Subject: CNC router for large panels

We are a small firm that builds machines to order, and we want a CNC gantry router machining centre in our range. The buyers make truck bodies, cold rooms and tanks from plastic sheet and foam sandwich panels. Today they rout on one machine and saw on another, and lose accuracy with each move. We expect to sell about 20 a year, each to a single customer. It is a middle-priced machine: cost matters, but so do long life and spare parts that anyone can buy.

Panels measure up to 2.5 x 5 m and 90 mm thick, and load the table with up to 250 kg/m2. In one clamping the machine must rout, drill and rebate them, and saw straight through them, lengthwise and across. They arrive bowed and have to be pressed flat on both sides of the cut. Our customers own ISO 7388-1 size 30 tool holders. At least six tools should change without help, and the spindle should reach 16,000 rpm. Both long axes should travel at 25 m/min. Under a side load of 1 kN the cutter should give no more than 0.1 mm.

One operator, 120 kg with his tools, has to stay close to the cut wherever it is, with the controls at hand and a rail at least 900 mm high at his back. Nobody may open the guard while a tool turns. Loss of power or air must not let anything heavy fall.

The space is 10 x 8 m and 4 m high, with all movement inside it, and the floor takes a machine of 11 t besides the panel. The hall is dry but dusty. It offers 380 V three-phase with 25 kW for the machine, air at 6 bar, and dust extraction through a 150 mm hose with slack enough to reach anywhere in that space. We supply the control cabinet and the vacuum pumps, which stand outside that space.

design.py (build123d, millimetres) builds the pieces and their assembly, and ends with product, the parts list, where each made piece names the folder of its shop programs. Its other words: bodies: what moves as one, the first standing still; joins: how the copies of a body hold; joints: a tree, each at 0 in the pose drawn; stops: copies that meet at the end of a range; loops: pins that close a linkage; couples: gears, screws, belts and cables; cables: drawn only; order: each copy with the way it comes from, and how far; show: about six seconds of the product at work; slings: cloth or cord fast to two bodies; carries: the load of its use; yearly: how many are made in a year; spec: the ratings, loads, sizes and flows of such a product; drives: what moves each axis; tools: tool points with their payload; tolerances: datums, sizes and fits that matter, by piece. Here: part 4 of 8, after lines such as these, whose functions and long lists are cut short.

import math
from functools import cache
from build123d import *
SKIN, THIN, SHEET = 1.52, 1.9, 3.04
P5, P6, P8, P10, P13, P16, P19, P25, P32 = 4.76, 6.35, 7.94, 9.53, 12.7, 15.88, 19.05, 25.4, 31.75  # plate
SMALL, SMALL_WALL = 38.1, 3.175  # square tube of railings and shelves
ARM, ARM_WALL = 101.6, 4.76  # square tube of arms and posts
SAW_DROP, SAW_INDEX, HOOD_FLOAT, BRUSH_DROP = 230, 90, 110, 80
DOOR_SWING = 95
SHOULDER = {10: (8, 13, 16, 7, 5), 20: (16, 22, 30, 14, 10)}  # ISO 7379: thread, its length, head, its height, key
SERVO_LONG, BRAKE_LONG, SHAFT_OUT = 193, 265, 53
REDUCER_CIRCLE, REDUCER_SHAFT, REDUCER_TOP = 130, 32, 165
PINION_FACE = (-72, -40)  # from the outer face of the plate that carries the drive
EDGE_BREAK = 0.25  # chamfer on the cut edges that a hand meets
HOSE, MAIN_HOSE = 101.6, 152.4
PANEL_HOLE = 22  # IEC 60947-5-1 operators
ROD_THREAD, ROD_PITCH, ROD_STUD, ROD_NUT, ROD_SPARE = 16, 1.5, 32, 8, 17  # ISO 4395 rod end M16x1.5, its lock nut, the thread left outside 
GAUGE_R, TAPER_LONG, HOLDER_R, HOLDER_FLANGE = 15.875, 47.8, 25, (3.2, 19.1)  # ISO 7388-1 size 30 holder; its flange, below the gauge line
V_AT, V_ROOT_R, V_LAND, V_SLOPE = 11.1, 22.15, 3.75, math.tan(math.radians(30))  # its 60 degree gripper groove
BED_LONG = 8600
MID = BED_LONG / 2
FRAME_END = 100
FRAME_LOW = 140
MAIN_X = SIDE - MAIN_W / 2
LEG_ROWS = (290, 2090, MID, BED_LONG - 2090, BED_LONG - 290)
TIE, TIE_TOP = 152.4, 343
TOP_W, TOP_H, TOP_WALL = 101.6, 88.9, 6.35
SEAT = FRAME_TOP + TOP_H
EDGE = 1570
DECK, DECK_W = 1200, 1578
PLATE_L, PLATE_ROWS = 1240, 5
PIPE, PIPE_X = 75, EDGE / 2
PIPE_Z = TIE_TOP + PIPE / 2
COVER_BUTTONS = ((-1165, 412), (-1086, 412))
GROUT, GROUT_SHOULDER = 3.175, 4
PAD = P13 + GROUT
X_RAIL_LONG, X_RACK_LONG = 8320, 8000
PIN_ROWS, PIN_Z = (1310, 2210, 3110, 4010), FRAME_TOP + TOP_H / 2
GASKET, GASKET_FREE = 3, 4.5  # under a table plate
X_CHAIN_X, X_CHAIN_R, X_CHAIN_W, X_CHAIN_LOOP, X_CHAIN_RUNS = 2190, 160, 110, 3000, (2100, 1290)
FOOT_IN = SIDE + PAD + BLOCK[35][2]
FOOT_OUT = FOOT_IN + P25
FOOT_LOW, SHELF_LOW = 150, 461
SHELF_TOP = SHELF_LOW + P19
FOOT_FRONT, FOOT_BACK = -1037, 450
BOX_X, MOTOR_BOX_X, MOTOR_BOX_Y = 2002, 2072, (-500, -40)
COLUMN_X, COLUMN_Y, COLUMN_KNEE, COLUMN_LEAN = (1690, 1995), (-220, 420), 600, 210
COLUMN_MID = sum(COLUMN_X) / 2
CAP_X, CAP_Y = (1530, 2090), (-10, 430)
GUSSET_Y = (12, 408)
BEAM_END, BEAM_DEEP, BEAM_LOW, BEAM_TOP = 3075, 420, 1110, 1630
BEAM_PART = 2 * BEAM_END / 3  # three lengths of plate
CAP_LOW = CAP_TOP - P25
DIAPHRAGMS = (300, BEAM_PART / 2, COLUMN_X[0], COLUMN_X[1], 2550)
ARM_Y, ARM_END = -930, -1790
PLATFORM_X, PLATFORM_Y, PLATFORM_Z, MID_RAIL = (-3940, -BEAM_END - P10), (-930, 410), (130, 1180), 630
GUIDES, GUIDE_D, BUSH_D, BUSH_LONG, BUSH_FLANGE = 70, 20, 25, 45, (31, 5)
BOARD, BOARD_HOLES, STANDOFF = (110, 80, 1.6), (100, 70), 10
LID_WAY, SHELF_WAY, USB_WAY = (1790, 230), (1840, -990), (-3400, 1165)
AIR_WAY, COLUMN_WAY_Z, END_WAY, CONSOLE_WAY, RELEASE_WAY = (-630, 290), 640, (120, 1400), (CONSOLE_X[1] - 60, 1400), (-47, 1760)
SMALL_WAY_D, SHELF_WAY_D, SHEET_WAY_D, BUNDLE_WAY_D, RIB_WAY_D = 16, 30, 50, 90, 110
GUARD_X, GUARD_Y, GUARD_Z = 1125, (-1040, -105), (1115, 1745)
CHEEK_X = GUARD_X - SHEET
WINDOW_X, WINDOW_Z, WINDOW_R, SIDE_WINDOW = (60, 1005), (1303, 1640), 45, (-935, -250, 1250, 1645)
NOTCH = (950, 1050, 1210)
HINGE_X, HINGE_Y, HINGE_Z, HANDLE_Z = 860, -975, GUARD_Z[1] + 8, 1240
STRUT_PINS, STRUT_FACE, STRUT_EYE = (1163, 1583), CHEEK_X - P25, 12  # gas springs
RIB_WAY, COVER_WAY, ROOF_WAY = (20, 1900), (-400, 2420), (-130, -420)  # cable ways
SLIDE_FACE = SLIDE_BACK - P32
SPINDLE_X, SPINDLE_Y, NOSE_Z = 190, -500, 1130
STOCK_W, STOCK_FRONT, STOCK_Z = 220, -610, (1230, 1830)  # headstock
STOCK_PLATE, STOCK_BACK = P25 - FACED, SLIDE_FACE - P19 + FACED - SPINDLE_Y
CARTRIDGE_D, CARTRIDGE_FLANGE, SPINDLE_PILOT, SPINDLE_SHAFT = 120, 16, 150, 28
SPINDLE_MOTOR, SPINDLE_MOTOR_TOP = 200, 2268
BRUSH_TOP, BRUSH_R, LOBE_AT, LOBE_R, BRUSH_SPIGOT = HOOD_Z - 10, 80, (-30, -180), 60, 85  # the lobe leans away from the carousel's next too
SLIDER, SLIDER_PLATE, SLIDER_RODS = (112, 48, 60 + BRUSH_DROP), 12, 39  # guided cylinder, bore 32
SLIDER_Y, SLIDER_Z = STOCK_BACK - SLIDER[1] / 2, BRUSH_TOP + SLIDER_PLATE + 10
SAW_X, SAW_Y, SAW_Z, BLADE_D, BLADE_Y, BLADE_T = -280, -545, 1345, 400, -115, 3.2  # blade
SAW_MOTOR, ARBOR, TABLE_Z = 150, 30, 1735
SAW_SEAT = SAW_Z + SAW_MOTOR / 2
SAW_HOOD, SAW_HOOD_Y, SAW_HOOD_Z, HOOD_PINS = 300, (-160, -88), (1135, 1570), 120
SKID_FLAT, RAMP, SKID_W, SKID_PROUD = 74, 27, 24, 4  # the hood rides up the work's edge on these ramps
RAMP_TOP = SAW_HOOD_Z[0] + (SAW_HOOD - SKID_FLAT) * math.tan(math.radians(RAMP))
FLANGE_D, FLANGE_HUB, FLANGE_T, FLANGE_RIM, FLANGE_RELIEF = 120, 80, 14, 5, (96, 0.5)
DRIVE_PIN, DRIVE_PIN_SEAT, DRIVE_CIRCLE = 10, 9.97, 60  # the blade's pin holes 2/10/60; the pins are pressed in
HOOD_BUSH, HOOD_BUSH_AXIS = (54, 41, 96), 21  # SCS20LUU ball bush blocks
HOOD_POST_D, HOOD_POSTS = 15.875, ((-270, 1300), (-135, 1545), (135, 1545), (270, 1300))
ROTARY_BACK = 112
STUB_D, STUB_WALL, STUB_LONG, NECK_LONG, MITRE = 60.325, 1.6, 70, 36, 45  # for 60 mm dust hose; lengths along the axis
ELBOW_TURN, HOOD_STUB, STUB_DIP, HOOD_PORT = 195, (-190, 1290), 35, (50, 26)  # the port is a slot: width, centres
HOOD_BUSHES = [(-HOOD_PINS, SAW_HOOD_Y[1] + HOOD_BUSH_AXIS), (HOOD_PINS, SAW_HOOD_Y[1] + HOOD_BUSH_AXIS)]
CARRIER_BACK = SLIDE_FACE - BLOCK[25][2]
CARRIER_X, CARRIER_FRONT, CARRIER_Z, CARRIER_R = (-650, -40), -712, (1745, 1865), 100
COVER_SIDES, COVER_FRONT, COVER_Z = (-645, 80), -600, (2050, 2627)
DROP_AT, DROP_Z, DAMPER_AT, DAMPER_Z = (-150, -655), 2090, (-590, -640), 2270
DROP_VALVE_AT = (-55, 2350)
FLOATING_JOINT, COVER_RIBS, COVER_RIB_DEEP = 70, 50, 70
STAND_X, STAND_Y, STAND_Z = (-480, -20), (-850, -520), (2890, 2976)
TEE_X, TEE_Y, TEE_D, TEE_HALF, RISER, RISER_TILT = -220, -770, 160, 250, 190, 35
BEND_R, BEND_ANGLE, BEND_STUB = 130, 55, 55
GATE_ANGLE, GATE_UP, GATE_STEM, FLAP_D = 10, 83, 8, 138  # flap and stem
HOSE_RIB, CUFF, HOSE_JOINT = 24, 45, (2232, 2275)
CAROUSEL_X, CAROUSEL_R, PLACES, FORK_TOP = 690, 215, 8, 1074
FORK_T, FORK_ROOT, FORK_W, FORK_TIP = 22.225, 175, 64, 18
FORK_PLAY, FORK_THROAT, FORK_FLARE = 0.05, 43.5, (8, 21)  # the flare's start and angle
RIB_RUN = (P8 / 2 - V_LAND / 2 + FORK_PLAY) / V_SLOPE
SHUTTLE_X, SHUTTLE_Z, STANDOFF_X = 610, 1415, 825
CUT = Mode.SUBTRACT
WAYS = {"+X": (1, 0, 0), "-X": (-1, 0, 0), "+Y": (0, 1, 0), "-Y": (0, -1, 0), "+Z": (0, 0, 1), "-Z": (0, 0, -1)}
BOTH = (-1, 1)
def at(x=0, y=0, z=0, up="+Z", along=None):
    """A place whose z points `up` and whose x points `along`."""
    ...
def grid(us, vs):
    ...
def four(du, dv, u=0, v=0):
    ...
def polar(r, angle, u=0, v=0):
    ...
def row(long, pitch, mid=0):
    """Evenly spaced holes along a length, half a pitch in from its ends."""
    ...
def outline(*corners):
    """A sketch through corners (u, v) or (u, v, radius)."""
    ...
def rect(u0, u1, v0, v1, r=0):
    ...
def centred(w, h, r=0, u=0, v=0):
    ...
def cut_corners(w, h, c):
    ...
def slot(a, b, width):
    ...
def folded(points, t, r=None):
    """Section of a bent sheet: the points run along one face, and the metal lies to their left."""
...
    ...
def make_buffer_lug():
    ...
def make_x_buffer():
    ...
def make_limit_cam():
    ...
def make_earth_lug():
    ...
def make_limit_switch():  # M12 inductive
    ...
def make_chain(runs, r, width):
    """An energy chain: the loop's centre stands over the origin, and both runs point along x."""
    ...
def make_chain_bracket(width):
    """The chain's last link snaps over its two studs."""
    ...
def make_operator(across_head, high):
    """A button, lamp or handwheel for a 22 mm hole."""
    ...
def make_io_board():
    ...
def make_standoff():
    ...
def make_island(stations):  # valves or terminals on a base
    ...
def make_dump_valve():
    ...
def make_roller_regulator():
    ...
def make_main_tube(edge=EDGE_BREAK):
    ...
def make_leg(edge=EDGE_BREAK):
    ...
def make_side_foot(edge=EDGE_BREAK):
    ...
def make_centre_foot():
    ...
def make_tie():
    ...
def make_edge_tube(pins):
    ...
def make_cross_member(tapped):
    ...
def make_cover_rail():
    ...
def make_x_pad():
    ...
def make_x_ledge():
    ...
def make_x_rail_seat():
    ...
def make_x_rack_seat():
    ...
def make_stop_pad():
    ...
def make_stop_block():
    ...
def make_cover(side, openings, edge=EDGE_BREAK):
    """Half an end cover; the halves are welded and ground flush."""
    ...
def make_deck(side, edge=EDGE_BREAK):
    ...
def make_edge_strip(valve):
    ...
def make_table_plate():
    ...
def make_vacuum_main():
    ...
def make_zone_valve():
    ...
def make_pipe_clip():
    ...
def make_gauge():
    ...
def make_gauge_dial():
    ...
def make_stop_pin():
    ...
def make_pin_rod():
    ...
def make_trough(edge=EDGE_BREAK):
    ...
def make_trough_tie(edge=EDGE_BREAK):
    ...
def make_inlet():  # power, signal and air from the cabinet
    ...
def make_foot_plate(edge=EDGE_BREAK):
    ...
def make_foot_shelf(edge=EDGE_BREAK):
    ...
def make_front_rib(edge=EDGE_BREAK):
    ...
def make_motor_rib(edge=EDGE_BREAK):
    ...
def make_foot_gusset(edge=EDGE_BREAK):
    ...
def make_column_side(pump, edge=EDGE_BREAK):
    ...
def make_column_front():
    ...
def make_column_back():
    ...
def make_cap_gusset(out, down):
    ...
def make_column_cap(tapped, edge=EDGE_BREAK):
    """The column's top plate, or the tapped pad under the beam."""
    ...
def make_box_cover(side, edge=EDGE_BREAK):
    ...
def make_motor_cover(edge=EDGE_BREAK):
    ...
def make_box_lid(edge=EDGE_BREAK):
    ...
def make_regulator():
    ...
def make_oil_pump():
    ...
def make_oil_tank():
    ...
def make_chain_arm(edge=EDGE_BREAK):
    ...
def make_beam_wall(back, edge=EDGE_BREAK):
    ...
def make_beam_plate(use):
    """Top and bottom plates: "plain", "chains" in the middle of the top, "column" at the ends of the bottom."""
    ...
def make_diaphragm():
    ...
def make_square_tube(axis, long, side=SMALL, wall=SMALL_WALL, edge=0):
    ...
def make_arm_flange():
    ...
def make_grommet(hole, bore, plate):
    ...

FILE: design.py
@cache
def make_spindle_shaft():
    with BuildPart() as part:
        turned((GAUGE_R, NOSE_Z), (30, NOSE_Z), (30, 1180.05), (34, 1180.05), (34, 1659.95), (SPINDLE_SHAFT / 2, 1659.95), (SPINDLE_SHAFT / 2, 1745), (0, 1745), (0, NOSE_Z + 76), (GAUGE_R - 49 * 7 / 48, NOSE_Z + 76), (GAUGE_R - 49 * 7 / 48, NOSE_Z + 49))  # ISO 30 taper
        key(SPINDLE_SHAFT, 1710, 1742)
    return part.part


@cache
def make_tool(disc):
    """An ISO 7388-1 size 30 holder without drive slots, with an ER32 collet and its cutter; z = 0 at the gauge line."""
    cutter = [(0, -114), (36, -114), (36, -109), (12.5, -109), (12.5, -65)] if disc else [(0, -96), (4, -96), (4, -65)]
    (near, far), mouth = HOLDER_FLANGE, V_LAND / 2 + (HOLDER_R - V_ROOT_R) * V_SLOPE
    flange = [(17, -far), (HOLDER_R, -far), (HOLDER_R, -V_AT - mouth), (V_ROOT_R, -V_AT - V_LAND / 2), (V_ROOT_R, V_LAND / 2 - V_AT), (HOLDER_R, mouth - V_AT), (HOLDER_R, -near), (GAUGE_R, -near)]
    with BuildPart() as part:
        turned(*cutter, (21, -65), (25, -61), (25, -42), (17, -42), *flange, (GAUGE_R, 0), (GAUGE_R - TAPER_LONG * 7 / 48, TAPER_LONG), (4.5, TAPER_LONG), (4.5, 64), (6.5, 66), (6.5, 72), (0, 72))
    return part.part


@cache
def make_spindle_motor():
    seat, top, side = STOCK_Z[1], SPINDLE_MOTOR_TOP, SPINDLE_MOTOR
    with BuildPart() as part:
        prism("Z", seat, seat + 18, cut_corners(side, side, 8))
        rounds("Z", seat - 5, seat, SPINDLE_PILOT - 0.04)
        prism("Z", seat + 18, top - 45, centred(side, side))
        prism("Z", top - 45, top, centred(side + 8, side + 8))  # fan cowl
        for x, y in four(side, side):
            prism("Z", seat + 18, top, centred(60, 60, 10, x, y), CUT)
        with Locations((0, 0, top)), GridLocations(16, 1, 9, 1):
            Box(8, 140, 8, mode=CUT)
        block(side / 2, side / 2 + 105, -68, 68, 2040, 2230)  # terminal box
        rounds("Z", 2230, 2310, 56, [(side / 2 + 55, -20)])
        for x, z in ((-50, 2030), (-30, 2200)):  # lifting eyes
            round_tube("Y", -side / 2 - 16, -side / 2, 40, 10, x, z)
        turned((0, seat - 5), (14.05, seat - 5), (14.05, seat + 30), (50.5, seat + 30), (50.5, top - 110), (0, top - 110), mode=CUT)
        clear(SPINDLE_MOTOR_SCREWS)
    return part.part


@cache
def make_spindle_rotor():
    seat = STOCK_Z[1]
    with BuildPart() as part:
        turned((0, seat - 72), (SPINDLE_SHAFT / 2, seat - 72), (SPINDLE_SHAFT / 2, seat + 30.05), (50, seat + 30.05), (50, SPINDLE_MOTOR_TOP - 110.05), (0, SPINDLE_MOTOR_TOP - 110.05))
        key(SPINDLE_SHAFT, seat - 69, seat - 36)
    return part.part


@cache
def make_slider_body():
    w, deep, long = SLIDER
    with BuildPart() as part:
        prism("Z", SLIDER_Z, SLIDER_Z + long, centred(w, deep, 3, 0, SLIDER_Y))
        holes("Z", SLIDER_Z, SLIDER_Z + long - 4, 20.08, grid((-SLIDER_RODS, SLIDER_RODS), [SLIDER_Y]))
        holes("Z", SLIDER_Z, SLIDER_Z + long - 4, 16.08, [(0, SLIDER_Y)])
        clear(SLIDER_SCREWS)
    return part.part


@cache
def make_slider_rods():
    w, deep, long = SLIDER
    with BuildPart() as part:
        prism("Z", BRUSH_TOP, BRUSH_TOP + SLIDER_PLATE, centred(w - 2, deep - 4, 3, 0, SLIDER_Y))
        rounds("Z", BRUSH_TOP + SLIDER_PLATE, SLIDER_Z + long - 5, 20, grid((-SLIDER_RODS, SLIDER_RODS), [SLIDER_Y]))
        rounds("Z", BRUSH_TOP + SLIDER_PLATE, SLIDER_Z + long - 20, 16, [(0, SLIDER_Y)])
        tap(SLIDER_PLATE, BRUSH_SCREWS)
    return part.part


def brush_plan(inset=0):
    """Round the spindle, and drawn out to the lobe under the hose."""
    big, small, way = BRUSH_R - inset, LOBE_R - inset, math.degrees(math.atan2(LOBE_AT[1], LOBE_AT[0]))
    spread = math.degrees(math.acos((big - small) / math.hypot(*LOBE_AT)))
    with BuildSketch() as sketch:
        with BuildLine():
            for s in BOTH:
                Line(polar(big, way + s * spread), polar(small, way + s * spread, *LOBE_AT))
            ThreePointArc(*[polar(big, way + a) for a in (spread, 180, -spread)])
            ThreePointArc(*[polar(small, way + a, *LOBE_AT) for a in (spread, 0, -spread)])
        make_face()
    return sketch.sketch


@cache
def make_hood_plate():
    low, wide, neck = BRUSH_TOP - P6, SLIDER[0] / 2 + 2, 40
    tail = [(neck, 0), (neck, SLIDER_Y - 50), (wide, SLIDER_Y - 30), (wide, STOCK_BACK + 2, 5)]
    with BuildPart() as part:
        prism("Z", low, BRUSH_TOP, brush_plan())
        prism("Z", low, BRUSH_TOP, outline(*tail, *[(-c[0], *c[1:]) for c in tail[::-1]]))
        holes("Z", low, BRUSH_TOP, 102)
        holes("Z", low, BRUSH_TOP, HOSE - 8, [LOBE_AT])
        clear(BRUSH_SCREWS)
    return part.part


@cache
def make_brush():
    with BuildPart() as part:
        prism("Z", NOSE_Z + 6, BRUSH_TOP - P6, brush_plan(1))
        prism("Z", NOSE_Z + 6, BRUSH_TOP - P6, brush_plan(9), CUT)
    return part.part


# ================================================================ saw carrier, head cover and dust branch
@cache
def make_carrier_back():
    with BuildPart() as part:
        prism("Y", CARRIER_BACK - P19, CARRIER_BACK, rect(SAW_X - 240, SAW_X + 240, CARRIER_Z[0], 2080))
        prism("Y", CARRIER_BACK - P19, CARRIER_BACK, centred(180, 170, 30, SAW_X, 1930), CUT)
        clear(*[DROP_BLOCK_SCREWS.within(frame) for frame in DROP_CARRIAGE])
    return part.part


def carrier_plan(back, inset=0.0):
    left, right, front = CARRIER_X[0] + inset, CARRIER_X[1] - inset, CARRIER_FRONT + inset
    return [(left, back), (left, front, CARRIER_R - inset), (right, front, CARRIER_R - inset), (right, back)]


@cache
def make_carrier_floor():
    with BuildPart() as part:
        prism("Z", CARRIER_Z[0], CARRIER_Z[0] + P19, outline(*carrier_plan(CARRIER_BACK - P19)))
        holes("Z", CARRIER_Z[0], CARRIER_Z[0] + P19, 146, [(SAW_X, SAW_Y)])
        holes("Z", CARRIER_Z[0], CARRIER_Z[0] + P19, 90, [(SAW_X, -350)])
        tap(P19, ROTARY_SCREWS)
    return part.part


@cache
def make_carrier_skirt(edge=EDGE_BREAK):
    plan = [(*p[:2], CARRIER_R - P6) for p in carrier_plan(CARRIER_BACK - P19 - 40)]
    with BuildPart() as part:
        prism("Z", CARRIER_Z[0] + P19, CARRIER_Z[1] - P13, folded(plan, P6))
        break_edges(part, edge)
    return part.part


@cache
def make_carrier_bridge(edge=EDGE_BREAK):
    with BuildPart() as part:
        prism("Z", CARRIER_Z[1] - P13, CARRIER_Z[1], outline(*carrier_plan(COVER_FRONT - 5)))
        holes("Z", CARRIER_Z[1] - P13, CARRIER_Z[1], ROD_THREAD, (DROP_AT, DAMPER_AT))
        break_edges(part, edge)
    return part.part


@cache
def make_carrier_gusset():
    y, z = CARRIER_BACK - P19, CARRIER_Z[0] + P19
    with BuildPart() as part:
        prism("X", -P13 / 2, P13 / 2, outline((y, z), (y, z + 270), (y - 20, z + 270), (y - 200, z + 20), (y - 200, z)))
    return part.part


@cache
def make_rotary_case():
    seat = CARRIER_Z[0] + P19
    with BuildPart() as part:
        prism("Z", seat, seat + 12, centred(236, 116, 8))
        prism("Z", seat, seat + 90, rect(-90, 90, -58, ROTARY_BACK, 8))
        turned((0, seat), (30.05, seat), (30.05, seat + 10), (45, seat + 10), (45, seat + 50), (0, seat + 50), mode=CUT)
        clear(ROTARY_SCREWS.within(Pos(-SAW_X, -SAW_Y, 0)))
    return part.part


@cache
def make_rotary_table():
    seat = CARRIER_Z[0] + P19
    with BuildPart() as part:
        turned((0, TABLE_Z), (70, TABLE_Z), (70, seat - 1), (30, seat - 1), (30, seat + 10.05), (44.9, seat + 10.05), (44.9, seat + 49.95), (0, seat + 49.95))
        tap(20, POST_SCREWS)
        ream(P13 + 16, POST_DOWELS)
    return part.part


@cache
def make_post_flange():
    with BuildPart() as part:
        rounds("Z", TABLE_Z - P13, TABLE_Z, 140)
        holes("Z", TABLE_Z - P13, TABLE_Z, 30)
        clear(POST_SCREWS)
        ream(P13, POST_DOWELS)
    return part.part


@cache
def make_saw_seat():
    with BuildPart() as part:
        front, wide = SAW_HOOD_Y[1] + 1, HOOD_PINS + 22
        prism("Z", SAW_SEAT, SAW_SEAT + P13, outline((-wide, front, 5), (wide, front, 5), (wide, -40, 10), (78, 20), (78, 185, 10), (-78, 185, 10), (-78, 20), (-wide, -40, 10)))
        holes("Z", SAW_SEAT, SAW_SEAT + P13, 12, HOOD_BUSHES)
        clear(SAW_MOTOR_SCREWS)
    return part.part


@cache
def make_saw_motor():
    with BuildPart() as part:
        prism("Y", -72, 235, cut_corners(SAW_MOTOR, SAW_MOTOR, 6).moved(Pos(0, SAW_Z)))
        rounds("Y", 235, 290, SAW_MOTOR - 14, [(0, SAW_Z)])
        block(-40, 40, 188, 235, SAW_SEAT, SAW_SEAT + 45)  # terminal box
        with Locations(*[(s * SAW_MOTOR / 2, 80, SAW_Z + z) for s in BOTH for z in row(110, 18)]):
            Box(10, 270, 8, mode=CUT)
        holes("Y", -72, -40, ARBOR + 6.1, [(0, SAW_Z)])
        holes("Y", -40, 200, 80.6, [(0, SAW_Z)])
        tap(20, SAW_MOTOR_SCREWS)
    return part.part


@cache
def make_saw_rotor():
    """z runs out along the arbor from the blade's middle."""
    seat, face = -BLADE_T / 2 - FLANGE_T, BLADE_Y + 40
    with BuildPart() as part:
        turned((0, face - 239.95), (40, face - 239.95), (40, face - 0.05), (18, face - 0.05), (18, seat - 7), (22, seat - 7), (22, seat), (ARBOR / 2 - 0.02, seat), (ARBOR / 2 - 0.02, 13), (14, 14), (12, 14), (12, 39), (0, 39))
        key(ARBOR, seat, seat + FLANGE_T - 2, play=0.04)
        hexagon(27, 39, 10, CUT)  # a key holds the arbor here while the nut is turned
    return part.part


@cache
def make_saw_flange(inner):
    """It grips the blade at its rim. The inner one is keyed, and its two pins drive the blade and the outer one, so that braking can't undo the nut."""
    relief, deep = FLANGE_RELIEF
    with BuildPart() as part:
        turned((ARBOR / 2, deep), (relief / 2, deep), (relief / 2, 0), (FLANGE_D / 2, 0), (FLANGE_D / 2, FLANGE_RIM), (FLANGE_HUB / 2, FLANGE_T), (ARBOR / 2, FLANGE_T))
        holes("Z", 0, FLANGE_T, DRIVE_PIN_SEAT if inner else DRIVE_PIN + 0.5, DRIVE_PINS)
        if inner:
            key(ARBOR, 0, FLANGE_T, CUT)
    return part.part


@cache
def make_blade():
    r, count = BLADE_D / 2, 48
    with BuildPart() as part:
        prism("Z", -BLADE_T / 2, BLADE_T / 2, outline(*[polar(r - deep, a + 360 * k / count) for k in range(count) for deep, a in ((5, -4), (0, 0.5), (14, 0))]))
        holes("Z", -BLADE_T, BLADE_T, ARBOR)
        holes("Z", -BLADE_T, BLADE_T, DRIVE_PIN + 0.2, DRIVE_PINS)
    return part.part


def hood_outline():
    low, high = RAMP_TOP + SKID_PROUD, SAW_HOOD_Z[1]
    return [(SAW_HOOD, low), (SAW_HOOD, high - 150), (SAW_HOOD - 150, high), (150 - SAW_HOOD, high), (-SAW_HOOD, high - 150), (-SAW_HOOD, low)]


@cache
def make_hood_wall(front):
    """The front is a cover on four screws, which comes off to change the blade."""
    y = SAW_HOOD_Y[0] - SHEET if front else SAW_HOOD_Y[1] - SHEET
    corners = hood_outline()
    with BuildPart() as part:
        prism("Y", y, y + SHEET, outline(corners[0], *[(*p, 2 * SHEET) for p in corners[1:-1]], corners[-1], *[(s * SKID_FLAT, SAW_HOOD_Z[0] + SKID_PROUD, 60) for s in BOTH]))
        clear(SKID_SCREWS[front], *([HOOD_COVER_SCREWS] if front else HOOD_BUSH_SCREWS))
        if not front:
            prism("Y", y, y + SHEET, slot(*[polar(s * HOOD_PORT[1] / 2, STUB_DIP, *HOOD_STUB) for s in BOTH], HOOD_PORT[0]), CUT)
            prism("Y", y, y + SHEET, slot((0, SAW_Z), (0, SAW_Z - HOOD_FLOAT), 46), CUT)
    return part.part


@cache
def make_hood_post():
    long = SAW_HOOD_Y[1] - SHEET - SAW_HOOD_Y[0]
    with BuildPart() as part:
        rounds("Z", 0, long, HOOD_POST_D)
        tap_blind(12, Screws(6, "+Z", long, 0, [(0, 0)]))
    return part.part


@cache
def make_skid():
    low = SAW_HOOD_Z[0]
    with BuildPart() as part:
        prism("Y", 0, P10, folded([(-SAW_HOOD, RAMP_TOP), (-SKID_FLAT, low), (SKID_FLAT, low), (SAW_HOOD, RAMP_TOP)], SKID_W, 40))
        holes("Y", 0, P10, 5, SKID_HOLES)
    return part.part


@cache
def make_hood_rim():
    with BuildPart() as part:
        prism("Y", SAW_HOOD_Y[0], SAW_HOOD_Y[1] - SHEET, folded(hood_outline(), SHEET))
    return part.part


@cache
def make_hood_bush():
    w, deep, long = HOOD_BUSH
    with BuildPart() as part:
        block(-w / 2, w / 2, -HOOD_BUSH_AXIS, deep - HOOD_BUSH_AXIS, 0, long)
        holes("Z", 0, long, GUIDE_D + 0.04)
        tap(12, BUSH_BLOCK_SCREWS)
    return part.part


@cache
def make_shoulder_screw(d, long):  # ISO 7379
    with BuildPart() as part:
        stud, stud_long, head, high, key = SHOULDER[d]
        turned((0, -stud_long), (stud / 2, -stud_long), (stud / 2, 0), (d / 2, 0), (d / 2, long), (head / 2, long), (head / 2, long + high), (0, long + high))
        hexagon(long + high / 2, long + high, key, CUT)
    return part.part


@cache
def make_spigot_ring():
    with BuildPart() as part:
        round_tube("Z", -SHEET, 0, HOSE, (HOSE - STUB_D) / 2 + STUB_WALL)
    return part.part


@cache
def make_mitred_stub(long):  # the mitre passes through the origin
    with BuildPart() as part:
        round_tube("Z", -STUB_D, long, STUB_D, STUB_WALL)
        split(bisect_by=Plane.XY.rotated((0, -MITRE, 0)))
    return part.part


@cache
def make_head_cover(edge=EDGE_BREAK):
    (left, right), y = COVER_SIDES, SLIDE_FACE - P5
    with BuildPart() as part:
        prism("Z", COVER_Z[0], COVER_Z[1] - P5, folded([(left - 35, y), (left, y), (left, COVER_FRONT), (right, COVER_FRONT), (right, y), (right + 35, y)], P5))
        holes("X", right - P5, right, BUNDLE_WAY_D, [COVER_WAY])
        clear(HEAD_COVER_SCREWS)
        clear(DROP_VALVE_SCREWS)
        break_edges(part, edge)
    return part.part


@cache
def make_head_roof(edge=EDGE_BREAK):
    left, right = COVER_SIDES
    with BuildPart() as part:
        prism("Z", COVER_Z[1] - P5, COVER_Z[1], outline((left, SLIDE_FACE - P5), (left, COVER_FRONT, 2 * P5), (right, COVER_FRONT, 2 * P5), (right, SLIDE_FACE - P5)))
        holes("Z", COVER_Z[1] - P5, COVER_Z[1], SHEET_WAY_D, [ROOF_WAY])
        break_edges(part, edge)
    return part.part


@cache
def make_cover_rib():
    y, low, high = COVER_FRONT + P5, COVER_Z[0] + P25, COVER_Z[1] - P5
    with BuildPart() as part:
        prism("X", -P10 / 2, P10 / 2, outline((y, low), (y + P25, low), (y + COVER_RIB_DEEP, low + 45), (y + COVER_RIB_DEEP, high), (y, high)))
    return part.part


@cache
def make_cover_bar():
    with BuildPart() as part:
        block(COVER_SIDES[0] + 2 * P5, COVER_SIDES[1] - 2 * P5, COVER_FRONT + P5, COVER_FRONT + P5 + P25, COVER_Z[0], COVER_Z[0] + P25)
    return part.part


@cache
def make_floating_joint():  # lets the rod stand a little off the rails' line
    with BuildPart() as part:
        turned((0, -24), (ROD_THREAD / 2, -24), (ROD_THREAD / 2, 0), (22, 0), (22, 36), (12, 40), (12, FLOATING_JOINT), (0, FLOATING_JOINT))
        holes("Z", FLOATING_JOINT - 26, FLOATING_JOINT, ROD_THREAD)
    return part.part


@cache
def make_drop_shelf():
    with BuildPart() as part:
        x, y = DROP_AT
        prism("Z", DROP_Z - P13, DROP_Z, outline((x - 60, COVER_FRONT), (x - 60, y - 52, 8), (x + 60, y - 52, 8), (x + 60, COVER_FRONT)))
        holes("Z", DROP_Z - P13, DROP_Z, 34, [DROP_AT])
        clear(DROP_SCREWS.within(DROP_CYLINDER))
    return part.part


@cache
def make_damper_lug():
    with BuildPart() as part:
        x, y = DAMPER_AT
        prism("Z", DAMPER_Z, DAMPER_Z + P13, outline((x - 36, COVER_FRONT), (x - 36, y - 32, 8), (x + 36, y - 32, 8), (x + 36, COVER_FRONT)))
        holes("Z", DAMPER_Z, DAMPER_Z + P13, 12, [DAMPER_AT])
    return part.part


@cache
def make_damper():
    with BuildPart() as part:
        turned((0, -12), (8, -12), (8, 0), (33, 0), (33, 40), (28, 40), (28, 345), (33, 345), (33, 385), (8.04, 385), (8.04, 40), (0, 40))
    return part.part


@cache
def make_drop_valve():
    x, z = DROP_VALVE_AT
    with BuildPart() as part:
        block(x - 16, x + 16, COVER_FRONT - 4, COVER_FRONT, z - 72, z + 72)
        block(x - 16, x + 16, COVER_FRONT - 60, COVER_FRONT, z - 50, z + 50)
        rounds("X", x, x + 34, 16, grid([COVER_FRONT - 40], (z - 22, z + 22)))
        clear(DROP_VALVE_SCREWS)
    return part.part


@cache
def make_stand_side(edge=EDGE_BREAK):
    low, high = COVER_Z[1], STAND_Z[1] - P5
    front, back = STAND_Y[0] + 12, STAND_Y[1] - 12
    with BuildPart() as part:
        prism("X", 0, P5, outline((COVER_FRONT + 5, low), (-260, low), (back, high - 60), (back, high), (front, high), (front, STAND_Z[0])))
        prism("X", 0, P5, outline((-585, low + 60, 10), (-385, low + 60, 10), (-570, high - 75, 10), (-775, high - 75, 10)), CUT)
        break_edges(part, edge)
    return part.part


@cache
def make_stand_top(edge=EDGE_BREAK):
    (front, back), (low, high) = STAND_Y, STAND_Z
    with BuildPart() as part:
        prism("X", *STAND_X, folded([(back, low + 30), (back, high), (front, high), (front, low)], P5))
        break_edges(part, edge)
    return part.part


@cache
def make_tee():
    riser = Rot(-RISER_TILT, 0, 0)
    with BuildPart() as part:
        for wall, mode in ((0, Mode.ADD), (1.5, CUT)):
            rounds("X", -TEE_HALF, TEE_HALF, TEE_D - 2 * wall, mode=mode)
            with Locations(riser):
                Cylinder(MAIN_HOSE / 2 - 2 - wall, RISER, align=(Align.CENTER, Align.CENTER, Align.MIN), mode=mode)
    return part.part


@cache
def make_reducing_bend():
    def sections(wall):
        for k in range(5):
            x, z = polar(BEND_R, 90 - BEND_ANGLE * k / 4, 0, -BEND_R)
            plane = Plane(Pos(x, 0, z) * Rot(0, 90 + BEND_ANGLE * k / 4, 0))
            yield Wire.make_circle((TEE_D + (HOSE - TEE_D) * k / 4) / 2 - wall, plane)

    with BuildPart() as part:
        for wall, mode in ((0, Mode.ADD), (1.5, CUT)):
            add(Solid.make_loft(list(sections(wall))), mode=mode)
            with Locations(BEND_MOUTH):
                Cylinder(HOSE / 2 - wall, BEND_STUB, align=(Align.CENTER, Align.CENTER, Align.MIN), mode=mode)
            if not wall:
                with Locations(GATE * Pos(0, 0, -10)):
                    Box(30, 30, 20)
        bores([GATE], GATE_STEM + 0.08, 0, 20)
    return part.part


@cache
def make_gate_flap():
    with BuildPart() as part:
        rounds("X", -0.75, 0.75, FLAP_D, [(0, -GATE_UP)])
        rounds("Z", 10 - GATE_UP - FLAP_D / 2, 10.05, GATE_STEM)
        rounds("Z", 10.05, 21.95, 14)
    return part.part


@cache
def make_gate_cylinder():  # its piston turns the flap's stem by rack and pinion
    with BuildPart() as part:
        block(-46, 46, -16, 16, 0, 4)
        block(-14, 14, -15, 15, 4, 26)
        rounds("X", -46, 46, 22, [(0, 17)])
        for x in (-40, 40):
            block(x - 8, x + 8, -15, 15, 4, 34)
        holes("Z", 0, 10, GATE_STEM + 0.08)
        holes("Z", 10, 22, 14.2)
    return part.part


def hose_path(points):
    """Straights and arcs through points (x, y, z, radius)."""
    spots, edges = [Vector(p[:3]) for p in points], []
    last = spots[0]
    for a, b, c, corner in zip(spots, spots[1:], spots[2:], points[1:]):
        u, v = (a - b).normalized(), (c - b).normalized()
        half = math.radians(u.get_angle(v)) / 2
        start, end = (b + way * corner[3] / math.tan(half) for way in (u, v))
        edges += [Edge.make_line(last, start), Edge.make_three_point_arc(start, b + (u + v).normalized() * corner[3] * (1 / math.sin(half) - 1), end)]
        last = end
    return Wire([*edges, Edge.make_line(last, spots[-1])])


@cache
def make_hose(which):
    """A spiral hose with a plain cuff at each end."""
    path = hose_path(HOSE_WAYS[which])
    count = 2 * round((path.length - 2 * CUFF) / HOSE_RIB)
    steps = [0, *(CUFF + (path.length - 2 * CUFF) * k / count for k in range(count + 1)), path.length]
    planes = [Plane(path @ (s / path.length), (path % (s / path.length)).cross(Vector(0, 1, 0)), path % (s / path.length)) for s in steps]
    ribs = [0, *(k % 2 for k in range(count + 1)), 0]
    outer, inner = ([Wire.make_circle(HOSE / 2 + wall + 1.5 * rib, plane) for plane, rib in zip(planes, ribs)] for wall in (2.5, 0))
    skins = [face for rings in (outer, inner) for face in Solid.make_loft(rings, ruled=True).faces() if len(face.edges()) > 1]
    with BuildPart() as part:
        add(Solid(Shell([*skins, *(Face(outer[k], [inner[k]]) for k in (0, -1))])).fix())
    return part.part


@cache
def make_hose_clip():
    """A stepped band that grips both spigot and hose; z = 0 at the hose's end."""
    with BuildPart() as part:
        r = HOSE / 2
        turned((r, -8), (r + 4, -8), (r + 4, 22), (r + 2.5, 22), (r + 2.5, 0), (r, 0))
        rounds("X", -18, 18, 12, [(-r - 9, 10)])
    return part.part


# ================================================================ tool carousel
@cache
def make_shuttle_seat():
    with BuildPart() as part:
        prism("Y", SPINDLE_Y + 32, SPINDLE_Y + 32 + P19, centred(180, 180, 8, STANDOFF_X, SHUTTLE_Z))
        tap(P19, SHUTTLE_SCREWS)
    return part.part


@cache
def make_shuttle_body():
    x = SHUTTLE_X + 20
    with BuildPart() as part:
        prism("X", x, x + 400, centred(64, 150, 4, SPINDLE_Y, SHUTTLE_Z))
        holes("X", x, x + 390, 25.08, grid([SPINDLE_Y], (SHUTTLE_Z - 55, SHUTTLE_Z + 55)))
        holes("X", x, x + 390, 20.08, [(SPINDLE_Y, SHUTTLE_Z)])
        counterbore(SHUTTLE_SCREWS, 14)
    return part.part


@cache
def make_shuttle_rods():
    with BuildPart() as part:
        prism("X", SHUTTLE_X, SHUTTLE_X + 20, centred(62, 146, 4, SPINDLE_Y, SHUTTLE_Z))
        rounds("X", SHUTTLE_X + 20, SHUTTLE_X + 400, 25, grid([SPINDLE_Y], (SHUTTLE_Z - 55, SHUTTLE_Z + 55)))
        rounds("X", SHUTTLE_X + 20, SHUTTLE_X + 380, 20, [(SPINDLE_Y, SHUTTLE_Z)])
        tap(18, HANGER_SCREWS)
    return part.part


@cache
def make_hanger():
    with BuildPart() as part:
        prism("X", SHUTTLE_X - P13, SHUTTLE_X, rect(SPINDLE_Y - 55, SPINDLE_Y + 55, 1190, SHUTTLE_Z + 75, 8))
        clear(HANGER_SCREWS, INDEXER_SCREWS)
    return part.part


@cache
def make_indexer():
    low = FORK_TOP + P10 + 14
    with BuildPart() as part:
        turned((0, low), (62, low), (62, 1180), (50, 1190), (50, 1320), (0, 1320))
        with Locations((0, 0, low + 42)), PolarLocations(66, 24):
            Box(22, 6, 64)
        block(SHUTTLE_X - CAROUSEL_X, 0, -48, 48, 1195, 1295)
        turned((0, low), (20.05, low), (20.05, low + 10), (35, low + 10), (35, low + 40), (0, low + 40), mode=CUT)
        tap(18, INDEXER_SCREWS.within(Pos(-CAROUSEL_X, -SPINDLE_Y, 0)))
    return part.part


@cache
def make_indexer_flange():
    low = FORK_TOP + P10
    with BuildPart() as part:
        turned((0, low), (42, low), (42, low + 13), (20, low + 13), (20, low + 24.05), (34.9, low + 24.05), (34.9, low + 53.95), (0, low + 53.95))
        tap(13, DISC_SCREWS)
    return part.part


@cache
def make_tool_disc():
    with BuildPart() as part:
        rounds("Z", FORK_TOP, FORK_TOP + P10, 330)
        clear(DISC_SCREWS)
        tap(P10, *[FORK_SCREWS.within(fork) for fork in FORKS])
    return part.part


def fork_mouth():
    """The seat, throat and flare of a fork, at the crest of its rib."""
    r, half, (start, angle), end = CAROUSEL_R, FORK_THROAT / 2, FORK_FLARE, FORK_TIP + 10
    side = [(r, half), (r + start, half), (r + end, half + (end - start) * math.tan(math.radians(angle)))]
    with BuildSketch() as sketch:
        with Locations((r, 0)):
            Circle(V_ROOT_R + FORK_PLAY)
        Polygon(*[(x, -y) for x, y in side], *side[::-1], align=None)
    return sketch.sketch


@cache
def make_fork():
    """Its fingers spring over the holder; their V rib finds the groove's height."""
    r, mid, land, (start, angle) = CAROUSEL_R, FORK_TOP - P8 / 2, V_LAND / 2 - FORK_PLAY, FORK_FLARE

    def flank(half, run=RIB_RUN):
        return [(half + run, mid - P8 / 2), (half, mid - land), (half, mid + land), (half + run, mid + P8 / 2)]

    def gap(half, run=RIB_RUN):
        return outline(*flank(half, run), *[(-u, v) for u, v in flank(half, run)[::-1]])

    with BuildPart() as part:
        prism("Z", FORK_TOP - FORK_T, FORK_TOP, rect(125, r + FORK_TIP, -FORK_W / 2, FORK_W / 2, 2))
        block(FORK_ROOT, r + FORK_TIP, -FORK_W / 2, FORK_W / 2, FORK_TOP - FORK_T, FORK_TOP - P8, CUT)
        revolve(Plane.XZ.shift_origin((r, 0, 0)) * outline((0, mid - P8 / 2), *flank(V_ROOT_R + FORK_PLAY), (0, FORK_TOP)), Axis((r, 0, 0), WAYS["+Z"]), mode=CUT)
        prism("X", r, r + FORK_TIP, gap(FORK_THROAT / 2), CUT)
        slope, run = math.tan(math.radians(angle)), RIB_RUN / math.cos(math.radians(angle))
        loft([Plane.YZ.offset(r + x) * gap(FORK_THROAT / 2 + (x - start) * slope, run) for x in (0, FORK_TIP + 1)], ruled=True, mode=CUT)
        clear(FORK_SCREWS)
    return part.part

# ================================================================ guard
@cache
def make_guard_side(edge=EDGE_BREAK):
    with BuildPart() as part:
        prism("X", 0, SHEET, rect(GUARD_Y[0] + SHEET, GUARD_Y[1], GUARD_Z[0], GUARD_Z[1] - 5, 5))
        prism("X", 0, SHEET, rect(*SIDE_WINDOW, WINDOW_R), CUT)
        break_edges(part, edge)
        shift = Pos(-CHEEK_X, 0, 0)
        clear(GUARD_SCREWS[1].within(shift))
        bores(SIDE_PANE_STUDS.within(shift * SIDE_PANES[1]), 5, 0, SHEET)
    return part.part


@cache
def make_guard_rail():
    with BuildPart() as part:
        prism("X", -CHEEK_X, CHEEK_X, centred(SMALL, P19, 0, HINGE_Y + 22, GUARD_Z[1] - P19 / 2))
        tap(P19, *[HINGE_SCREWS[0].within(SADDLE.inverse() * hinge) for hinge in HINGES])
    return part.part


@cache
def make_guard_door(edge=EDGE_BREAK):
    y, (low, high), (inner, outer, notch) = GUARD_Y[0], GUARD_Z, NOTCH
    with BuildPart() as part:
        prism("X", -GUARD_X, GUARD_X, folded([(HINGE_Y - 3, high), (y, high), (y, low)], SHEET))
        prism("Y", y, y + SHEET, outline((-outer, low), (outer, low), (inner, notch, 8), (-inner, notch, 8)), CUT)
        for s in BOTH:
            prism("Y", y, y + SHEET, rect(s * WINDOW_X[0], s * WINDOW_X[1], *WINDOW_Z, WINDOW_R), CUT)
        break_edges(part, edge)
        bores(on(PANES, PANE_STUDS), 5, 0, SHEET)
        clear(HANDLE_SCREWS, *[HINGE_SCREWS[1].within(SADDLE.inverse() * hinge) for hinge in HINGES])
    return part.part


@cache
def make_pane(side):
    w, h = SIDE_PANE if side else WINDOW_SIZE
    with BuildPart() as part:
        prism("Z", 0, P5, centred(w + 30, h + 56, 10))
        bores(SIDE_PANE_STUDS if side else PANE_STUDS, 7, SHEET, SHEET + P5)  # room for the pane to grow
    return part.part


@cache
def make_hinge_leaf(moving):
    with BuildPart() as part:
        if moving:
            block(-45, 45, -38, -9, -8, -4)
            block(-19.9, 19.9, -12, 0, -8, -4)
            round_tube("X", -19.9, 19.9, 16, 3.97)
            prism("X", -10, 10, Rot(0, 0, DOOR_SWING) * rect(5, 16, -4, 0))  # stop lug
        else:
            block(-45, 45, 9, 34, -8, -4)
            for s in BOTH:
                block(s * 20, s * 45, 0, 12, -8, -4)
                rounds("X", s * 20, s * 45, 16)
            rounds("X", -20, 20, 8)
        clear(HINGE_SCREWS[moving])
    return part.part


@cache
def make_strut_boss():
    with BuildPart() as part:
        round_tube("Z", -P25, 0, P32, (P32 - 8) / 2)
    return part.part


@cache
def make_door_lug():
    with BuildPart() as part:
        reach = GUARD_Y[0] + SHEET - HINGE_Y
        prism("Z", -P13, 0, outline((reach, -25), (14, -14, 10), (14, 14, 10), (reach, 25)))
        holes("Z", -P13, 0, 8)
    return part.part


@cache
def make_door_lock():
    d, long = DOOR_LOCK
    with BuildPart() as part:
        turned((0, -12), (6, -12), (6, 0), (d / 2, 0), (d / 2, long), (0, long))
    return part.part


@cache
def make_gas_spring(tube):
    with BuildPart() as part:
        long = STRUT_PINS[1] - STRUT_PINS[0]
        round_tube("X", -5, 5, 18, 3.97, 0, long * tube)
        if tube:
            turned((4.04, 120), (9.5, 120), (9.5, long - 30), (4, long - 30), (4, long - 7), (0, long - 7), (0, long - 33), (4.04, long - 33))
        else:
            rounds("Z", 7, long - 35, 8)
    return part.part


@cache
def make_handle():
    y = GUARD_Y[0]
    with BuildPart() as part:
        rounds("X", -150, 150, 26, [(y - 36, HANDLE_Z)])
    return part.part


@cache
def make_handle_end():
    with BuildPart() as part:
        prism("Y", GUARD_Y[0] - 50, GUARD_Y[0], centred(40, 30, 10, 170, HANDLE_Z))
        tap(14, HANDLE_SCREWS)
    return part.part


if __name__ == "__main__":
    assembly = Compound(children=[
        # bed
        *[place * make_side_foot() for place in [Pos(s * MAIN_X, y, 0) * Rot(0, 0, 90 - 90 * s) for s in BOTH for y in LEG_ROWS]],  # Side foot
        *[place * make_centre_foot() for place in [Pos(0, y, 0) for y in LEG_ROWS]],  # Centre foot
        *[place * make_leg() for place in [Pos(x, y, 0) for x, y in grid((-MAIN_X, 0, MAIN_X), LEG_ROWS)]],  # Leg
        *[place * make_main_tube() for place in [Pos(x, y, FRAME_LOW) for x, y in grid((-MAIN_X, 0, MAIN_X), (FRAME_END, MID))]],  # Main tube
        *[place * make_tie() for place in [Pos(s * MAIN_X / 2, y, TIE_TOP) * Rot(0, 0, 90 - 90 * s) for s in BOTH for y in LEG_ROWS]],  # Tie
        *[place * make_edge_tube(True) for place in [Pos(TOP_W / 2 - EDGE, FRAME_END, PIN_Z), Pos(TOP_W / 2 - EDGE, BED_LONG - FRAME_END, PIN_Z) * Rot(180, 0, 0)]],  # Left edge tube
        *[place * make_edge_tube(False) for place in [Pos(EDGE - TOP_W / 2, y, PIN_Z) for y in (FRAME_END, MID)]],  # Right edge tube
        *[place * make_cross_member(True) for place in [Pos(0, DECK + k * PLATE_L, SEAT) for k in range(PLATE_ROWS + 1)]],  # Seam member
        *[place * make_cross_member(False) for place in [Pos(0, y, SEAT) for y in CROSS_ROWS]],  # Cross member
        *[place * make_cover_rail() for place in [BED, FAR_END]],  # Cover rail
        *[place * make_x_pad() for place in on(X_RAILS, [Location(), Pos(0, 0, -PAD - GROUT) * Rot(0, 180, 0)])],  # X pad
        *[place * make_x_ledge() for place in on(X_RAILS, [Location(), Pos(0, 0, P8 - 2 * GROUT) * Rot(0, 180, 0)])],  # X ledge
        *[place * make_stop_pad() for place in STOPS],  # Stop pad
        *[place * make_limit_cam() for place in X_CAMS],  # Limit cam
        *[place * make_trough_tie() for place in [Pos(0, y, 0) for y in LEG_ROWS[1:4]]],  # Trough tie
        TROUGH * make_trough(),  # Chain trough-1
        *[place * make_vacuum_main() for place in [Pos(s * PIPE_X, 0, PIPE_Z) for s in BOTH]],  # Vacuum main
        *[place * make_pipe_clip() for place in PIPE_CLIPS],  # Pipe clip
        *[place * make_cap_screw(6, 12) for place in on(PIPE_CLIPS, CLIP_SCREWS)],  # Screw M6x12
        *[place * make_zone_valve() for place in ZONES],  # Zone valve
        *[place * make_ring(52, 72, GASKET_FREE) for place in on(ZONES, [Pos(0, 0, SEAT - GASKET - PIPE_Z)])],  # Valve gasket
        *[place * make_x_rail_seat() for place in X_RAILS],  # X rail seat
        *[place * make_x_rack_seat() for place in X_RACKS],  # X rack seat
        *[place * make_rail(35, X_RAIL_LONG) for place in X_RAILS],  # X rail
        *[place * make_cap_screw(8, 30) for place in on(X_RAILS, X_RAIL_SCREWS)],  # Screw M8x30
        *[place * make_rack(X_RACK_LONG) for place in X_RACKS],  # X rack
        *[place * make_cap_screw(6, 30) for place in on(X_RACKS, X_RACK_SCREWS)],  # Screw M6x30
        *[place * make_dowel(5, 35) for place in driven(on(X_RACKS, X_RACK_DOWELS), 35)],  # Dowel 5x35
        *[place * make_block(35) for place in mirrored(X_CARRIAGE)],  # Guide block 35
        *[place * make_stop_block() for place in STOPS],  # Stop block
        *[place * make_cap_screw(10, 30) for place in on(STOPS, STOP_SCREWS)],  # Screw M10x30
        *[place * make_dowel(12, 45) for place in driven(on(STOPS, STOP_DOWEL), 45)],  # Dowel 12x45
        *[place * make_table_plate() for place in TABLE_PLATES],  # Table plate
        *[place * make_sunk_screw(6, 40) for place in on(TABLE_PLATES, TABLE_SCREWS)],  # Countersunk screw M6x40
        BED * make_cover(-1, "gauge"),  # Gauge cover-1
        BED * make_cover(1, ""),  # Front cover-1
        FAR_END * make_cover(-1, "pipe"),  # Right rear cover-1
        FAR_END * make_cover(1, "pipe"),  # Left rear cover-1
        BED * make_gauge(),  # Vacuum gauge-1
        BED * make_gauge_dial(),  # Gauge dial-1
        *[place * make_button_screw(5, 16) for place in GAUGE_SCREWS],  # Button screw M5x16
        *[place * make_lock_nut(5) for place in nuts(GAUGE_SCREWS)],  # Lock nut M5
        at(COVER_BUTTONS[0][0], 0, COVER_BUTTONS[0][1], "-Y") * make_operator(22, 24),  # Black button-1
        at(COVER_BUTTONS[1][0], 0, COVER_BUTTONS[1][1], "-Y") * make_operator(28, 14),  # Green button-1
        *[place * make_nut(PANEL_HOLE, 27, 5) for place in [at(x, SHEET, z, "+Y") for x, z in COVER_BUTTONS]],  # Panel nut
        *[place * make_deck(-1) for place in DECKS[::2]],  # Left deck
        *[place * make_deck(1) for place in DECKS[1::2]],  # Right deck
        *[place * make_sunk_screw(6, 16) for place in on(DECKS, DECK_SCREWS)],  # Countersunk screw M6x16
        DECKS[0] * make_edge_strip(True),  # Valve strip-1
        *[place * make_edge_strip(False) for place in DECKS[1:]],  # Edge strip
        *[place * make_sunk_screw(6, 40) for place in on(DECKS, STRIP_SCREWS)],  # Countersunk screw M6x40
        *[place * make_stop_pin() for place in PINS],  # Stop pin
        *[place * make_pin_rod() for place in PINS],  # Pin rod
        *[place * make_cap_screw(6, 16) for place in on(PINS, PIN_SCREWS)],  # Screw M6x16
        Pos(*INLET_AT, P10) * make_inlet(),  # Inlet box-1
        *[place * make_cap_screw(6, 12) for place in INLET_SCREWS],  # Screw M6x12
        EARTHS[0] * make_earth_lug(),  # Earth lug-1
        *[place * make_cap_screw(6, 10) for place in EARTH_SCREW.within(EARTHS[0])],  # Screw M6x10
        # columns
        *[place * make_foot_plate() for place in pair("X", FOOT_IN + P25 / 2)],  # Foot plate
        *[place * make_jack_block() for place in DRIVES[:2]],  # Jack block
        *[place * make_buffer_lug() for place in X_LUGS],  # Buffer lug
        *[place * make_front_rib() for place in pair("Y", FOOT_FRONT + P13 / 2)],  # Front rib
        *[place * make_motor_rib() for place in pair("Y", MOTOR_BOX_Y[0] - P13 / 2)],  # Motor rib
        *[place * make_motor_rib() for place in pair("Y", MOTOR_BOX_Y[0] - P13 / 2, GANTRY * Pos(0, MOTOR_BOX_Y[1] - MOTOR_BOX_Y[0] + P13, 0))],  # Motor rib
        *[place * make_foot_gusset() for place in pair("Y", FOOT_BACK - P13 / 2)],  # Foot gusset
        *[place * make_foot_shelf() for place in pair("Z", SHELF_LOW + P19 / 2)],  # Foot shelf
        *[place * make_column_side(False) for place in [GANTRY * Pos(x, 0, 0) for x in (-COLUMN_X[0] - P13, COLUMN_X[0])]],  # Column side
        GANTRY * Pos(-COLUMN_X[1], 0, 0) * make_column_side(True),  # Pump side-1
        GANTRY * Pos(COLUMN_X[1] - P13, 0, 0) * make_column_side(False),  # Column side-3
        *[place * make_column_front() for place in pair("X", COLUMN_MID)],  # Column front
        *[place * make_column_back() for place in pair("X", COLUMN_MID)],  # Column back
        *[place * make_column_cap(False) for place in pair("Z", CAP_LOW + P25 / 2)],  # Column cap
        *[place * make_cap_gusset(COLUMN_X[0] - CAP_X[0] - 10, 135) for place in [GANTRY * Pos(s * COLUMN_X[0], y, CAP_LOW) * Rot(0, 0, 90 + 90 * s) for s in BOTH for y in GUSSET_Y]],  # Inner gusset
        *[place * make_cap_gusset(CAP_X[1] - COLUMN_X[1] - 10, 95) for place in [GANTRY * Pos(s * COLUMN_X[1], y, CAP_LOW) * Rot(0, 0, 90 - 90 * s) for s in BOTH for y in GUSSET_Y]],  # Outer gusset
        GANTRY * Pos(PLATFORM_X[1] + P10, ARM_Y + ARM / 2, SHELF_TOP + ARM / 2) * make_square_tube("X", ARM_END - PLATFORM_X[1] - P10, ARM, ARM_WALL, edge=EDGE_BREAK),  # Platform arm-1
        GANTRY * make_arm_flange(),  # Arm flange-1
        GANTRY * make_chain_arm(),  # Chain arm-1
        *[place * make_cap_screw(10, 40) for place in mirrored(on(X_CARRIAGE, BLOCK_SCREWS))],  # Screw M10x40
        *[place * make_x_buffer() for place in on(X_LUGS, [ON_X_LUG])],  # X buffer
        # rack drives: left foot, right foot, saddle
        *[place * make_motor_plate() for place in DRIVES],  # Motor plate
        *[place * make_reducer_case() for place in DRIVES],  # Reducer case
        *[place * make_reducer_output() for place in DRIVES],  # Reducer output
        *[place * make_reducer_input() for place in DRIVES],  # Reducer input
        *[place * make_cap_screw(8, 20) for place in on(DRIVES, REDUCER_SCREWS)],  # Screw M8x20
        *[place * make_pinion() for place in DRIVES],  # Pinion
        *[place * make_ring(10.5, 40, 4) for place in on(DRIVES, [Pos(0, 0, PINION_FACE[0] - 4)])],  # End ring
        *[place * make_cap_screw(10, 25) for place in on(DRIVES, PINION_SCREW)],  # Screw M10x25
        *[place * make_servo_case(SERVO_LONG) for place in on(DRIVES, [Pos(0, 0, REDUCER_TOP)])],  # Servo case
        *[place * make_servo_rotor(SERVO_LONG) for place in on(DRIVES, [Pos(0, 0, REDUCER_TOP)])],  # Servo rotor
        *[place * make_cap_screw(8, 30) for place in on(DRIVES, SERVO_SCREWS.within(Pos(0, 0, REDUCER_TOP)))],  # Screw M8x30
        *[place * make_cap_screw(6, 25) for place in on(DRIVES, HUB_SCREW)],  # Screw M6x25
        *[place * make_access_plug() for place in on(DRIVES, [ACCESS])],  # Access plug
        *[place * make_ring(10.5, 20, 2) for place in on(on(DRIVES, PLATE_SCREWS), [Pos(0, 0, -2)])],  # Washer M10
        *[place * make_cap_screw(10, 35) for place in on(DRIVES, PLATE_SCREWS)],  # Screw M10x35
        *[place * make_cap_screw(8, 25) for place in on(DRIVES, JACK_SCREW)],  # Screw M8x25
        *[place * make_nut(8, 13, 4) for place in on(on(DRIVES, JACK_SCREW), [Pos(0, 0, -JACK_SCREW.grip)])],  # Thin nut M8
        GANTRY * at(FOOT_OUT, *X_SENSOR, "+X") * make_limit_switch(),  # Limit switch-1
        *[place * make_standoff() for place in on([BOARDS[0]], STANDOFF_STUDS)],  # Standoff
        BOARDS[0] * Pos(0, 0, STANDOFF) * make_io_board(),  # IO board-1
        *[place * make_cap_screw(3, 6) for place in on([BOARDS[0]], BOARD_SCREWS)],  # Screw M3x6
        ISLANDS[0] * make_island(6),  # Valve island-1
        *[place * make_cap_screw(6, 12) for place in on([ISLANDS[0]], ISLAND_SCREWS)],  # Screw M6x12
        DUMP * make_dump_valve(),  # Dump valve-1
        PRESS * make_roller_regulator(),  # Roller regulator-1
        *[place * make_cap_screw(6, 12) for place in DUMP_SCREWS.within(DUMP) + PRESS_SCREWS.within(PRESS)],  # Screw M6x12
        GANTRY * FOOT_VALVES * make_island(26),  # Terminal block-1
        *[place * make_cap_screw(6, 12) for place in on([GANTRY * FOOT_VALVES], ISLAND_SCREWS)],  # Screw M6x12
        EARTHS[1] * make_earth_lug(),  # Earth lug-2
        *[place * make_cap_screw(6, 10) for place in EARTH_SCREW.within(EARTHS[1])],  # Screw M6x10
        GANTRY * make_box_cover(-1),  # Left box cover-1
        GANTRY * make_box_cover(1),  # Right box cover-1
        *[place * make_button_screw(6, 12) for place in mirrored(BOX_SCREWS + BOX_FLANGE_SCREWS)],  # Button screw M6x12
        *[place * make_motor_cover() for place in pair("Y", sum(MOTOR_BOX_Y) / 2)],  # Motor cover
        *[place * make_box_lid() for place in pair("Y", FOOT_FRONT - SHEET / 2)],  # Box lid
        *[place * make_button_screw(6, 12) for place in mirrored(MOTOR_BOX_SCREWS + LID_SCREWS)],  # Button screw M6x12
        *[place * make_grommet(SMALL_WAY_D, 11, SHEET) for place in GROMMETS[:2]],  # Grommet 16
        GROMMETS[3] * make_grommet(SMALL_WAY_D, 11, SHEET),  # Grommet 16-3
        *[place * make_grommet(SHELF_WAY_D, 22, P19) for place in [GANTRY * Pos(s * SHELF_WAY[0], SHELF_WAY[1], SHELF_TOP) for s in BOTH]],  # Grommet 30
        *[place * make_grommet(BUNDLE_WAY_D, 82, P10) for place in [GANTRY * at(s * COLUMN_MID, COLUMN_Y[1], COLUMN_WAY_Z, "+Y") for s in BOTH]],  # Grommet 90 long
        GANTRY * at(-REGULATOR_AT[0], MOTOR_BOX_Y[0] - P13, REGULATOR_AT[1], "-Y") * make_regulator(),  # Air regulator-1
        GANTRY * make_oil_pump(),  # Oil pump-1
        GANTRY * make_oil_tank(),  # Oil tank-1
        *[place * make_cap_screw(6, 12) for place in PUMP_SCREWS.within(GANTRY)],  # Screw M6x12
        *[place * make_chain_bracket(X_CHAIN_W) for place in X_CHAIN_ENDS],  # Wide chain bracket
        *[place * make_cap_screw(6, 10) for place in X_CHAIN_SCREWS[0]],  # Screw M6x10
        *[place * make_cap_screw(6, 12) for place in X_CHAIN_SCREWS[1]],  # Screw M6x12
        X_CHAIN * make_chain(X_CHAIN_RUNS, X_CHAIN_R, X_CHAIN_W),  # X chain-1
        # beam, with shelves, tray posts and rear lifts
        GANTRY * Pos(0, 0, BEAM_LOW + P10) * make_beam_plate("plain"),  # Beam plate-1
        *[place * make_beam_plate("column") for place in on(pair("Z", BEAM_LOW + P10 / 2), [Pos(BEAM_PART, 0, BEAM_LOW + P10)])],  # Beam foot plate
        *[place * make_diaphragm() for place in [GANTRY * Pos(s * x, BEAM_DEEP / 2, (BEAM_LOW + BEAM_TOP) / 2) for s in BOTH for x in DIAPHRAGMS]],  # Diaphragm
        *[place * make_beam_wall(False) for place in [GANTRY * Pos(x, 0, 0) for x in (-BEAM_PART, 0, BEAM_PART)]],  # Beam wall
        *[place * make_beam_wall(True) for place in [GANTRY * Pos(x, BEAM_DEEP - P10, 0) for x in (-BEAM_PART, 0, BEAM_PART)]],  # Beam back
        GANTRY * Pos(0, 0, BEAM_TOP) * make_beam_plate("chains"),  # Chain plate-1
        *[place * make_beam_plate("plain") for place in [GANTRY * Pos(s * BEAM_PART, 0, BEAM_TOP) for s in BOTH]],  # Beam plate
